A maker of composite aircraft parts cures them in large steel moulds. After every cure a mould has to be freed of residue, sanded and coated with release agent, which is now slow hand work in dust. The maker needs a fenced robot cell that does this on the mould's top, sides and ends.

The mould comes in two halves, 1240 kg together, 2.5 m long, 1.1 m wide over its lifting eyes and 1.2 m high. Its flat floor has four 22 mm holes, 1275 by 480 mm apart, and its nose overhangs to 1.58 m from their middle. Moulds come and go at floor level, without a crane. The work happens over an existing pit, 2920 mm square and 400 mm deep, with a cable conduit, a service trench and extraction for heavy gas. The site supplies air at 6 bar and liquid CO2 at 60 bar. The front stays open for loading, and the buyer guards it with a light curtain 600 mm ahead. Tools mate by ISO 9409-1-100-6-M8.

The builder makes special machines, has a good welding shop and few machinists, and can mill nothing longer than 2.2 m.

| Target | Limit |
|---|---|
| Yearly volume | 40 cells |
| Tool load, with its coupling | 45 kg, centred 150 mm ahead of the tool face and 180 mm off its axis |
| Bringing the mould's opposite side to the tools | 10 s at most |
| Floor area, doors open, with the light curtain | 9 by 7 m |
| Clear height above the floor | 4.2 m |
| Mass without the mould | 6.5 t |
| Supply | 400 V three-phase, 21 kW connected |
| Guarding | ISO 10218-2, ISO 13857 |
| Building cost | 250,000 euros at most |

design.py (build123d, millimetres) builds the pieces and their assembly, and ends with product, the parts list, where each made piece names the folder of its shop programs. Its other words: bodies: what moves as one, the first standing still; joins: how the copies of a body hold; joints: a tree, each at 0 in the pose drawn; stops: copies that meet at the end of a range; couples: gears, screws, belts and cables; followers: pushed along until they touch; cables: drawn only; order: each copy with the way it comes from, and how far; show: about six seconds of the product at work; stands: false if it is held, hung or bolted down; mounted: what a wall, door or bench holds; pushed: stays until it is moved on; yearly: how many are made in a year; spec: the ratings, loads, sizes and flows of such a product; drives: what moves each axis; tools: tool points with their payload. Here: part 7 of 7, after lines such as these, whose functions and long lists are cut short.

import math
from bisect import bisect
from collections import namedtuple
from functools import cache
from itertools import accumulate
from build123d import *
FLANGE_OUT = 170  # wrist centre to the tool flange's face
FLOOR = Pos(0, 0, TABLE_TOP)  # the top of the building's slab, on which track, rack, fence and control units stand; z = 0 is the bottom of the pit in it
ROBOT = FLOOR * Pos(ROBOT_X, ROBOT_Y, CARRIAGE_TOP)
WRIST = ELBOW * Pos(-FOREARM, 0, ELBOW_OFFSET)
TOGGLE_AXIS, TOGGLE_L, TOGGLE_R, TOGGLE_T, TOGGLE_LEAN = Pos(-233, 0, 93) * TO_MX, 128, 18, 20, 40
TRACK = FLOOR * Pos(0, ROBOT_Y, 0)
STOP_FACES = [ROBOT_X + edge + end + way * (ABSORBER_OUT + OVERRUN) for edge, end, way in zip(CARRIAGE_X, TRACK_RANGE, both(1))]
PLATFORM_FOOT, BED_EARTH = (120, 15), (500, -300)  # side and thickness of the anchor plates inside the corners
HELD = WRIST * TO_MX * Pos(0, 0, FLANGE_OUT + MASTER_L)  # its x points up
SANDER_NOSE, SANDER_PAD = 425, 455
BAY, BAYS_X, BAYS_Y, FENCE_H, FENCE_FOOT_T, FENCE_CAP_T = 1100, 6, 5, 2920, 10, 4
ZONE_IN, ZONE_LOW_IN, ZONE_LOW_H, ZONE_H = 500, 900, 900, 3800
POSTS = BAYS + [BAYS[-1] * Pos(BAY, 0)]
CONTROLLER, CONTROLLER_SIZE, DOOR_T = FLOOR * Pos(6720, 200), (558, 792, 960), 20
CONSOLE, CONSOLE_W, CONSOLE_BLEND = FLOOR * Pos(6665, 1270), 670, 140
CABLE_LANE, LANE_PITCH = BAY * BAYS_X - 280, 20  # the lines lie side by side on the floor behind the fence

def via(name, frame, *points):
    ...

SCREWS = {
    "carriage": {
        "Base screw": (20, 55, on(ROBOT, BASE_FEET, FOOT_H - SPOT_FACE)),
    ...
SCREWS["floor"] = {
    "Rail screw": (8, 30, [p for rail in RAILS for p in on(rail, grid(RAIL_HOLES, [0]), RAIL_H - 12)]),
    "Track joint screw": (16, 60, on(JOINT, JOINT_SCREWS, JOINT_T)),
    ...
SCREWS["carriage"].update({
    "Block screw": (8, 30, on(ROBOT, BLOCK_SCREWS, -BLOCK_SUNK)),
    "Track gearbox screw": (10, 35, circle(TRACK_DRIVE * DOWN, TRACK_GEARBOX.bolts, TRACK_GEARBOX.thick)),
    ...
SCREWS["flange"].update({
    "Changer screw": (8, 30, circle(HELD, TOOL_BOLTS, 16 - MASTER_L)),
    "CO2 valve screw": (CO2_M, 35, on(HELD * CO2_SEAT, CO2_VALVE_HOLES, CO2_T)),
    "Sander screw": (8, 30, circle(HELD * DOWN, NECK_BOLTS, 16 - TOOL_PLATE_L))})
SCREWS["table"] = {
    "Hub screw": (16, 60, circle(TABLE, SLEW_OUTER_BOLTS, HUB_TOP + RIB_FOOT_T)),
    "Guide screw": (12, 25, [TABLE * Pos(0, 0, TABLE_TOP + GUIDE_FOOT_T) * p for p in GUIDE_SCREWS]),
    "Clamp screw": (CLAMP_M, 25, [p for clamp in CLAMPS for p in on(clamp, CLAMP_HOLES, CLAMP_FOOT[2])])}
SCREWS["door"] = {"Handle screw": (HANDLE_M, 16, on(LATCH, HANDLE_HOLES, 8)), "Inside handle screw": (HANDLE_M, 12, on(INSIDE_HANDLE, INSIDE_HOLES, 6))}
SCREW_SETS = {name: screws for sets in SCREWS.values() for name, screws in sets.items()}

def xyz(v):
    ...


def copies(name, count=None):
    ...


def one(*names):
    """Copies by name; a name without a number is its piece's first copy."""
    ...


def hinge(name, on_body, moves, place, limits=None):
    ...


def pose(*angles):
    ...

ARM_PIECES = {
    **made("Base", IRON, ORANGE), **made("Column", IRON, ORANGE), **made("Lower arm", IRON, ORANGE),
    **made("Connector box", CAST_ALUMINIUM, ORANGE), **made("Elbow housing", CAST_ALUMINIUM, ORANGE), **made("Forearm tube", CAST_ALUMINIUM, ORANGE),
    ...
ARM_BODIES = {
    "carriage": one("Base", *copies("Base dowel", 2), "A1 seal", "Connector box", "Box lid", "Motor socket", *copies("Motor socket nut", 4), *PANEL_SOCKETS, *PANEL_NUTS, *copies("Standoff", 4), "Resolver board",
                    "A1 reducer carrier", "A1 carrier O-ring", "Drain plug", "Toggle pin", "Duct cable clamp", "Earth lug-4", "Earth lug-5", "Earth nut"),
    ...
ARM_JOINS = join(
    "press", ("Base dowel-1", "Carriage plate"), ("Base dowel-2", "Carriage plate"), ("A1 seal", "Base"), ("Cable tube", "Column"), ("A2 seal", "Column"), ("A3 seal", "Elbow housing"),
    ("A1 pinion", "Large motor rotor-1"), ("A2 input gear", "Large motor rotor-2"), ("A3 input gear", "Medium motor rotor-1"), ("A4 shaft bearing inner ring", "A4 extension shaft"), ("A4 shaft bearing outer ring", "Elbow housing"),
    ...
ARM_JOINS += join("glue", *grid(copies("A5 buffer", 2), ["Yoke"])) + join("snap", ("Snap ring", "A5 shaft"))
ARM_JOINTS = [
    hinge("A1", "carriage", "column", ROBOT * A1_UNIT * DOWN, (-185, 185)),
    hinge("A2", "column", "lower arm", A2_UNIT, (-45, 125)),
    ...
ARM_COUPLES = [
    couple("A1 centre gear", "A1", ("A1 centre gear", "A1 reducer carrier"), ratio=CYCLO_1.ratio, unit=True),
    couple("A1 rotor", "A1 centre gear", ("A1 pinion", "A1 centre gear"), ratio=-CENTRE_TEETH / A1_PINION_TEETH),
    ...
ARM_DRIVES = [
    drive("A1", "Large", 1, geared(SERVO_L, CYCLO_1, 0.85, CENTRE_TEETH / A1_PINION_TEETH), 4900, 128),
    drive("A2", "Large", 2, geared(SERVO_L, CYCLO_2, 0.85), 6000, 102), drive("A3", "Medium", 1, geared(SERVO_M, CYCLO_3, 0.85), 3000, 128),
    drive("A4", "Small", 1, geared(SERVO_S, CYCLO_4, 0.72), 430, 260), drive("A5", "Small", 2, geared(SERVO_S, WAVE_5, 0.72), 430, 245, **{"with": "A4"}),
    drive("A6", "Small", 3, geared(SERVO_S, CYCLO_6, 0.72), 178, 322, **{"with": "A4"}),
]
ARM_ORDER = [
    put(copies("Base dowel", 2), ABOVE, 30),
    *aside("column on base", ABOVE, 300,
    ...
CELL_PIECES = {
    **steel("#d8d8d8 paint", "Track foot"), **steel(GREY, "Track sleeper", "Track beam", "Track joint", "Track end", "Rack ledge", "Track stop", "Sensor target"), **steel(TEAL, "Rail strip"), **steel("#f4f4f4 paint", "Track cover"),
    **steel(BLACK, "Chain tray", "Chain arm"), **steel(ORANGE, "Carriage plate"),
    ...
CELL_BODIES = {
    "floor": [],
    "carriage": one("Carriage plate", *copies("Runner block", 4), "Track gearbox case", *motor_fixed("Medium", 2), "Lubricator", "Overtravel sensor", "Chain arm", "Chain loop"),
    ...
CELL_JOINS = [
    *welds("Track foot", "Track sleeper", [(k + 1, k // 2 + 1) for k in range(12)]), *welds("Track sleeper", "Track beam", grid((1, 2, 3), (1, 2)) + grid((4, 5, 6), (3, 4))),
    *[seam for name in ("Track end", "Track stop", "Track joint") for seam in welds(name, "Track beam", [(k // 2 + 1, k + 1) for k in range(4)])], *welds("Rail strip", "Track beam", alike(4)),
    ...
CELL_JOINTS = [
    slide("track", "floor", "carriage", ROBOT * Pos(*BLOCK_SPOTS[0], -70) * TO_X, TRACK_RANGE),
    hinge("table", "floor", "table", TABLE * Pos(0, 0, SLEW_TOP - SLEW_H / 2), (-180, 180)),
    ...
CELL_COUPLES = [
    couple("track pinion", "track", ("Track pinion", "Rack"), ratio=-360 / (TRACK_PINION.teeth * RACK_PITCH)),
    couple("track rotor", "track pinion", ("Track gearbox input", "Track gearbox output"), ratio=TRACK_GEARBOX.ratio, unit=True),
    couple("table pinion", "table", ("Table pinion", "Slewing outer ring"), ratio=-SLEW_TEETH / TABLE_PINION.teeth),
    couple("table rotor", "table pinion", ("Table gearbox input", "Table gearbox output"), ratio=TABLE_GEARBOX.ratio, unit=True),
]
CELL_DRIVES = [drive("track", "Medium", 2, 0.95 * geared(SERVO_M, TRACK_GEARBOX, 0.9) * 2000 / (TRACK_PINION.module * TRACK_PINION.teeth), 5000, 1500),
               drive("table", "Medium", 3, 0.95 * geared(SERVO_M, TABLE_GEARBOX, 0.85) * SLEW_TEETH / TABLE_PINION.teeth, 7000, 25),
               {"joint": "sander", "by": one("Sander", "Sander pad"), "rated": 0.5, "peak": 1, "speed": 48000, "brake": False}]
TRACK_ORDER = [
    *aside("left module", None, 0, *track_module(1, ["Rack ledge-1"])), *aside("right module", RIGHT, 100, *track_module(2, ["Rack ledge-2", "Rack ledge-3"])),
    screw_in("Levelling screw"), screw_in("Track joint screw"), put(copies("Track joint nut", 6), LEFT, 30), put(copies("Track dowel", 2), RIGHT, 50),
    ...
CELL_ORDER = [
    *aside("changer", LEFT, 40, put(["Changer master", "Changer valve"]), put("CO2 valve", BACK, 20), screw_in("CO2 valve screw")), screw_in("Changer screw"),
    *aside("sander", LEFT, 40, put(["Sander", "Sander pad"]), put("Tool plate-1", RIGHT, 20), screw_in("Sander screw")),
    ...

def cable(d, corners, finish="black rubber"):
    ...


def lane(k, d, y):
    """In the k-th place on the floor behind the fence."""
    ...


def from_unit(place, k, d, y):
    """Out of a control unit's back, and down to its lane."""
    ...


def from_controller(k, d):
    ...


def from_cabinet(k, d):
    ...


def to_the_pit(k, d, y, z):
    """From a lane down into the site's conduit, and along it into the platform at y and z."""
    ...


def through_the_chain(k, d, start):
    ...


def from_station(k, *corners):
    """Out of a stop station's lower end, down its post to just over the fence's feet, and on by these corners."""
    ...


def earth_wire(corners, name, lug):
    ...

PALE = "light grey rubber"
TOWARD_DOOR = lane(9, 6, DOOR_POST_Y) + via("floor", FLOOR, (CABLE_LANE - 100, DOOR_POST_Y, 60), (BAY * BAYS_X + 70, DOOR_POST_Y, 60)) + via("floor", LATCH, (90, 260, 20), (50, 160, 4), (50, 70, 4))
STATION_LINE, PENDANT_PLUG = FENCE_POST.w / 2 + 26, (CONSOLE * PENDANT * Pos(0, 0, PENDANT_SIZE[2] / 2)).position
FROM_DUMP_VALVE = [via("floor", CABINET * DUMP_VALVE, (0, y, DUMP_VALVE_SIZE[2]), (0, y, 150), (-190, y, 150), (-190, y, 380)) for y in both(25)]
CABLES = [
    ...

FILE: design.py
    earth_wire(from_cabinet(9, 7) + via("floor", TRACK, (STOP_FACES[1] + 460, 100, 4), (STOP_FACES[1] + 170, 100, 4), (STOP_FACES[1] + 90, 100, 190)), "floor", 0),
    earth_wire(from_cabinet(10, 7) + to_the_pit(10, 7, BED_EARTH[1], 200), "floor", 1),
    earth_wire(from_cabinet(-4, 7), "floor", 2),
    cable(16, from_cabinet(-2, 16) + from_unit(CONTROLLER, -2, 16, 760)[::-1], PALE),  # 400 V
    cable(8, from_cabinet(-3, 8) + from_unit(CONSOLE, -3, 8, CONSOLE_W / 2)[::-1], PALE),  # the console's supply and bus
    cable(7, from_cabinet(11, 7) + from_controller(11, 7)[::-1], PALE),  # fieldbus
    # The stop circuit, all to the controller's safety board: the three stop stations, pendant, stop and reset buttons, door switch, overtravel sensor, dump valve
    *[cable(5, from_station(k, (BAY * BAYS_X - STATION_LINE, y, FENCE_FOOT_T + 4), (BAY * BAYS_X, y, 110), (CONTROLLER.position.X, y, 110)), PALE) for k, y in ((0, 320), (2, 240))],
    cable(5, from_station(1, *[(x, BAY * BAYS_Y + STATION_LINE, FENCE_FOOT_T + 4) for x in (-STATION_LINE, CABLE_LANE - 14 * LANE_PITCH)]) + from_controller(14, 5)[::-1], PALE),
    cable(8, from_unit(CONTROLLER, -4, 8, 80) + lane(-4, 8, PENDANT_PLUG.Y) + via("floor", FLOOR, (CABLE_LANE + 170, PENDANT_PLUG.Y, 110), (PENDANT_PLUG.X, PENDANT_PLUG.Y, 110)) + [("floor", PENDANT_PLUG)], PALE),
    cable(7, from_controller(8, 7) + from_unit(CONSOLE, 8, 7, CONSOLE_W / 4)[::-1], PALE),
    cable(6, from_controller(9, 6) + TOWARD_DOOR, PALE),
    cable(6, through_the_chain(7, 6, from_controller(7, 6)) + via("carriage", ROBOT, (520, 300, 30), (520, -390, 30), (520, -390, -80), (520, -335, -80), (615, -335, -80)), PALE),
    cable(7, from_controller(12, 7) + lane(12, 7, FROM_DUMP_VALVE[0][0][1].Y) + FROM_DUMP_VALVE[0][::-1], PALE),
]


def zone(inside, low, high):
    """Two corners of a box that lies so far inside the fence, between two heights above the floor."""
    return [xyz(FLOOR * Pos(inside, inside, low)), xyz(FLOOR * Pos(BAY * BAYS_X - inside, BAY * BAYS_Y - inside, high))]


product = {
    "name": "Track-mounted six-axis robot cell with turntable",
    "yearly": 40,
    "pieces": {**ARM_PIECES, **CELL_PIECES, **{name: {"bought": f"ISO4762 M{m}x{length}"} for name, (m, length, _) in SCREW_SETS.items()}},
    "bodies": {name: CELL_BODIES.get(name, []) + ARM_BODIES.get(name, []) + [copy for screw in SCREWS.get(name, {}) for copy in copies(screw)] for name in {**CELL_BODIES, **ARM_BODIES}},
    "joins": CELL_JOINS + ARM_JOINS,
    "joints": CELL_JOINTS + ARM_JOINTS + [hinge("sander", "flange", "sander pad", HELD * Pos(0, 0, SANDER_NOSE))],
    "couples": CELL_COUPLES + ARM_COUPLES,
    "drives": ARM_DRIVES + CELL_DRIVES,
    "stops": [{"joint": "door", "at": 0, "between": one("Door handle", "Door switch")}, {"joint": "stand", "at": 0, "between": one("Stand bumper", "End guide")},
              *[{"joint": "A1 toggle", "at": at, "between": one("Stop toggle", "Base")} for at in (-2 * TOGGLE_LEAN, 0)]],
    "followers": [{"joint": "A1 toggle", "between": one("Stop toggle", "Column"), "pushed": True}],
    "tools": [{"on": "Tool flange-1", "at": xyz(WRIST * Pos(-FLANGE_OUT - 150, 0, -180)), "payload_kg": 45}],
    "order": TRACK_ORDER + ARM_ORDER + CELL_ORDER,
    "stands": False,
    # Anchors go through the holes of the feet into the floor; they are the site's and are left off
    # The pit is the site's: 2920 square and 400 deep with a steel edge, a conduit for the table's cables, a covered service trench along its front, and extraction at its bottom for the CO2.
    #   The stand rolls off the deck on to the floor at the same level, and out through the front
    # The front is open, and the mould's nose sweeps to 305 behind its posts. The site shuts it with a light curtain 600 before the posts, with side returns
    "mounted": one(*copies("Track foot", 12), *copies("Platform foot", 4), *copies("Rack foot", 2), *copies("Post foot", len(POSTS)), "Controller", "Console", "Cabinet", "Floor duct"),
    # Rails: 400 V three-phase from the site's 63 A feeder to the cabinet's main switch, and by a 32 A breaker to the controller (cable 16); its 600 V link feeds eight servo amplifiers.
    #   24 V 10 A, fused, in the controller: eight brakes of 0.5 to 1 A, each on its amplifier's brake output, and the resolver board (0.4 A, data cable 9).
    #   24 V 4 A, fused, in the controller: pendant (cable 8), door switch and overtravel sensor (cables 6) and, through the sensor's box, the lubricator (cable 5).
    #   24 V 2 A from each of the safety board's two safe outputs: the dump valve (cable 7); the dosing unit (cable 6) with its vent valve (cable 4),
    #   and the valves of changer and tools (data cable, then cable 6 along the arm) with the CO2 valve (cable 3).
    #   24 V 20 A in the cabinet, a 4 A breaker for each: PLC, fan and console (cable 8, with its bus). The PLC and the controller talk by fieldbus (cable 7).
    # Amplifiers: A1, A2, A3, track and table 20 A, 40 A peak, on 4 x 2.5 mm2 and a brake pair (cables 11); A4 to A6 5 A, 10 A peak, on 4 x 1 mm2 and a brake pair (cables 8).
    #   The six of the arm share the trunk (cable 28) as far as the motor socket: 12 x 6 mm2 for A1 to A3, which bear 20 A each with all cores loaded, on contacts of 40 A;
    #   12 x 1.5 mm2 for A4 to A6, on contacts of 16 A; six brake pairs, on contacts of 10 A; the screens on the socket's frame.
    #   The fourth core of each earths the motor, and through its bare seat and screws the column or the elbow housing.
    # Earth: 16 mm2 from the cabinet's bar to a lug each on the arm's base, the track, the turntable's bed and the fence, and from the motor socket to the box's lid (cables 7). Paint is masked under each lug.
    # Resolvers and thermistors: A1 to A6 to the board's six plugs, track and table to the controller's own inputs (cables 6).
    # Two channels each, straight to the safety board in the controller, on ten of its twelve inputs: the console's stop button (cable 7), the three stop stations (cables 5),
    #   the pendant's stop, enabling switch and mode key (cable 8), door switch and overtravel sensor (cables 6), and the site's light curtain.
    #   A stop opens the link's contactor, drops the brakes and switches both safe outputs off: the dump valve vents the air, so the sander stops, and the CO2 is shut off and let out. The changer stays locked.
    #   Nothing starts again until the reset button is pressed on the console, outside the fence (cable 7), with the mode key on automatic. Who goes in takes the key along.
    #   With the key on set-up, door, curtain and overtravel sensor are bridged only while the enabling switch is held half-way: the axes then jog at 250 mm/s at most, and air and CO2 stay off.
    # The arm could reach the fence, so the safety board holds it in "safe_zone" (PL d, category 3, only with a second reading of every axis), in every mode. Its two channels work out where carriage, links and tool stand,
    #   one from the resolvers of A1 to A6 and the track, the other from the commanded angles. It gives a stop if they differ, or before braking from the present speed would end outside the zone.
    #   The shape that it watches encloses all three tools. The zone is locked by password and checksum, and the brakes are tested at the start of each shift.
    # Air at 6 bar: from the dump valve to the air socket (hose 12), with the harness to the changer's valve (hose 10), from there to lock and unlock (hoses 4), and through the changer to the tool.
    # Liquid CO2 at 60 bar: from the site's supply at the dosing unit's inlet, past the vent valve, through the chain and the harness to the CO2 valve on the changer (line 6, 200 bar),
    #   and by the nipple to the gun, where it turns to dry-ice snow. Without power both ends shut and the vent valve opens, so the line empties outdoors, as it does before each tool change.
    #   Should liquid stay shut in and warm up, the relief valve opens at 80 bar, under the 100 of the weakest fitting.
    "cables": CABLES,
    "spec": {"grams": 5500000, "volts": 400, "watts": 21000, "mates": [["Tool flange-1", "PCD 100"]],
             "safe_zone": [zone(ZONE_LOW_IN, 0, ZONE_LOW_H), zone(ZONE_IN, ZONE_LOW_H, ZONE_H)]},
    "show": [{"move": {"A2": -25, "A3": -20, "A5": 45, "table": 20}, "seconds": 0.8},
             {"move": {"track": -550, "table": 90, **pose(136.6, -17.5, 42.8, -65.8, 41, 90)}, "seconds": 2.8},
             {"move": {"sander": 720, **pose(129.7, -2.6, 37.5, -79.6, 32.5, 102.8)}, "seconds": 0.4},
             {"move": {"track": -290, "sander": 2160}, "seconds": 0.5},
             {"move": {"sander": 3600, **pose(135.1, 0.5, 49.6, -98.4, 36.3, 130)}, "seconds": 0.5},
             {"move": {"track": -550, "sander": 5040}, "seconds": 0.5},
             {"move": pose(143.5, -17.3, 56.2, -78.8, 42.6, 112.4), "seconds": 0.3},
             {"move": {"track": 600, **pose(130, -35, 10, 0, 60, 180)}, "seconds": 1.3}],
}
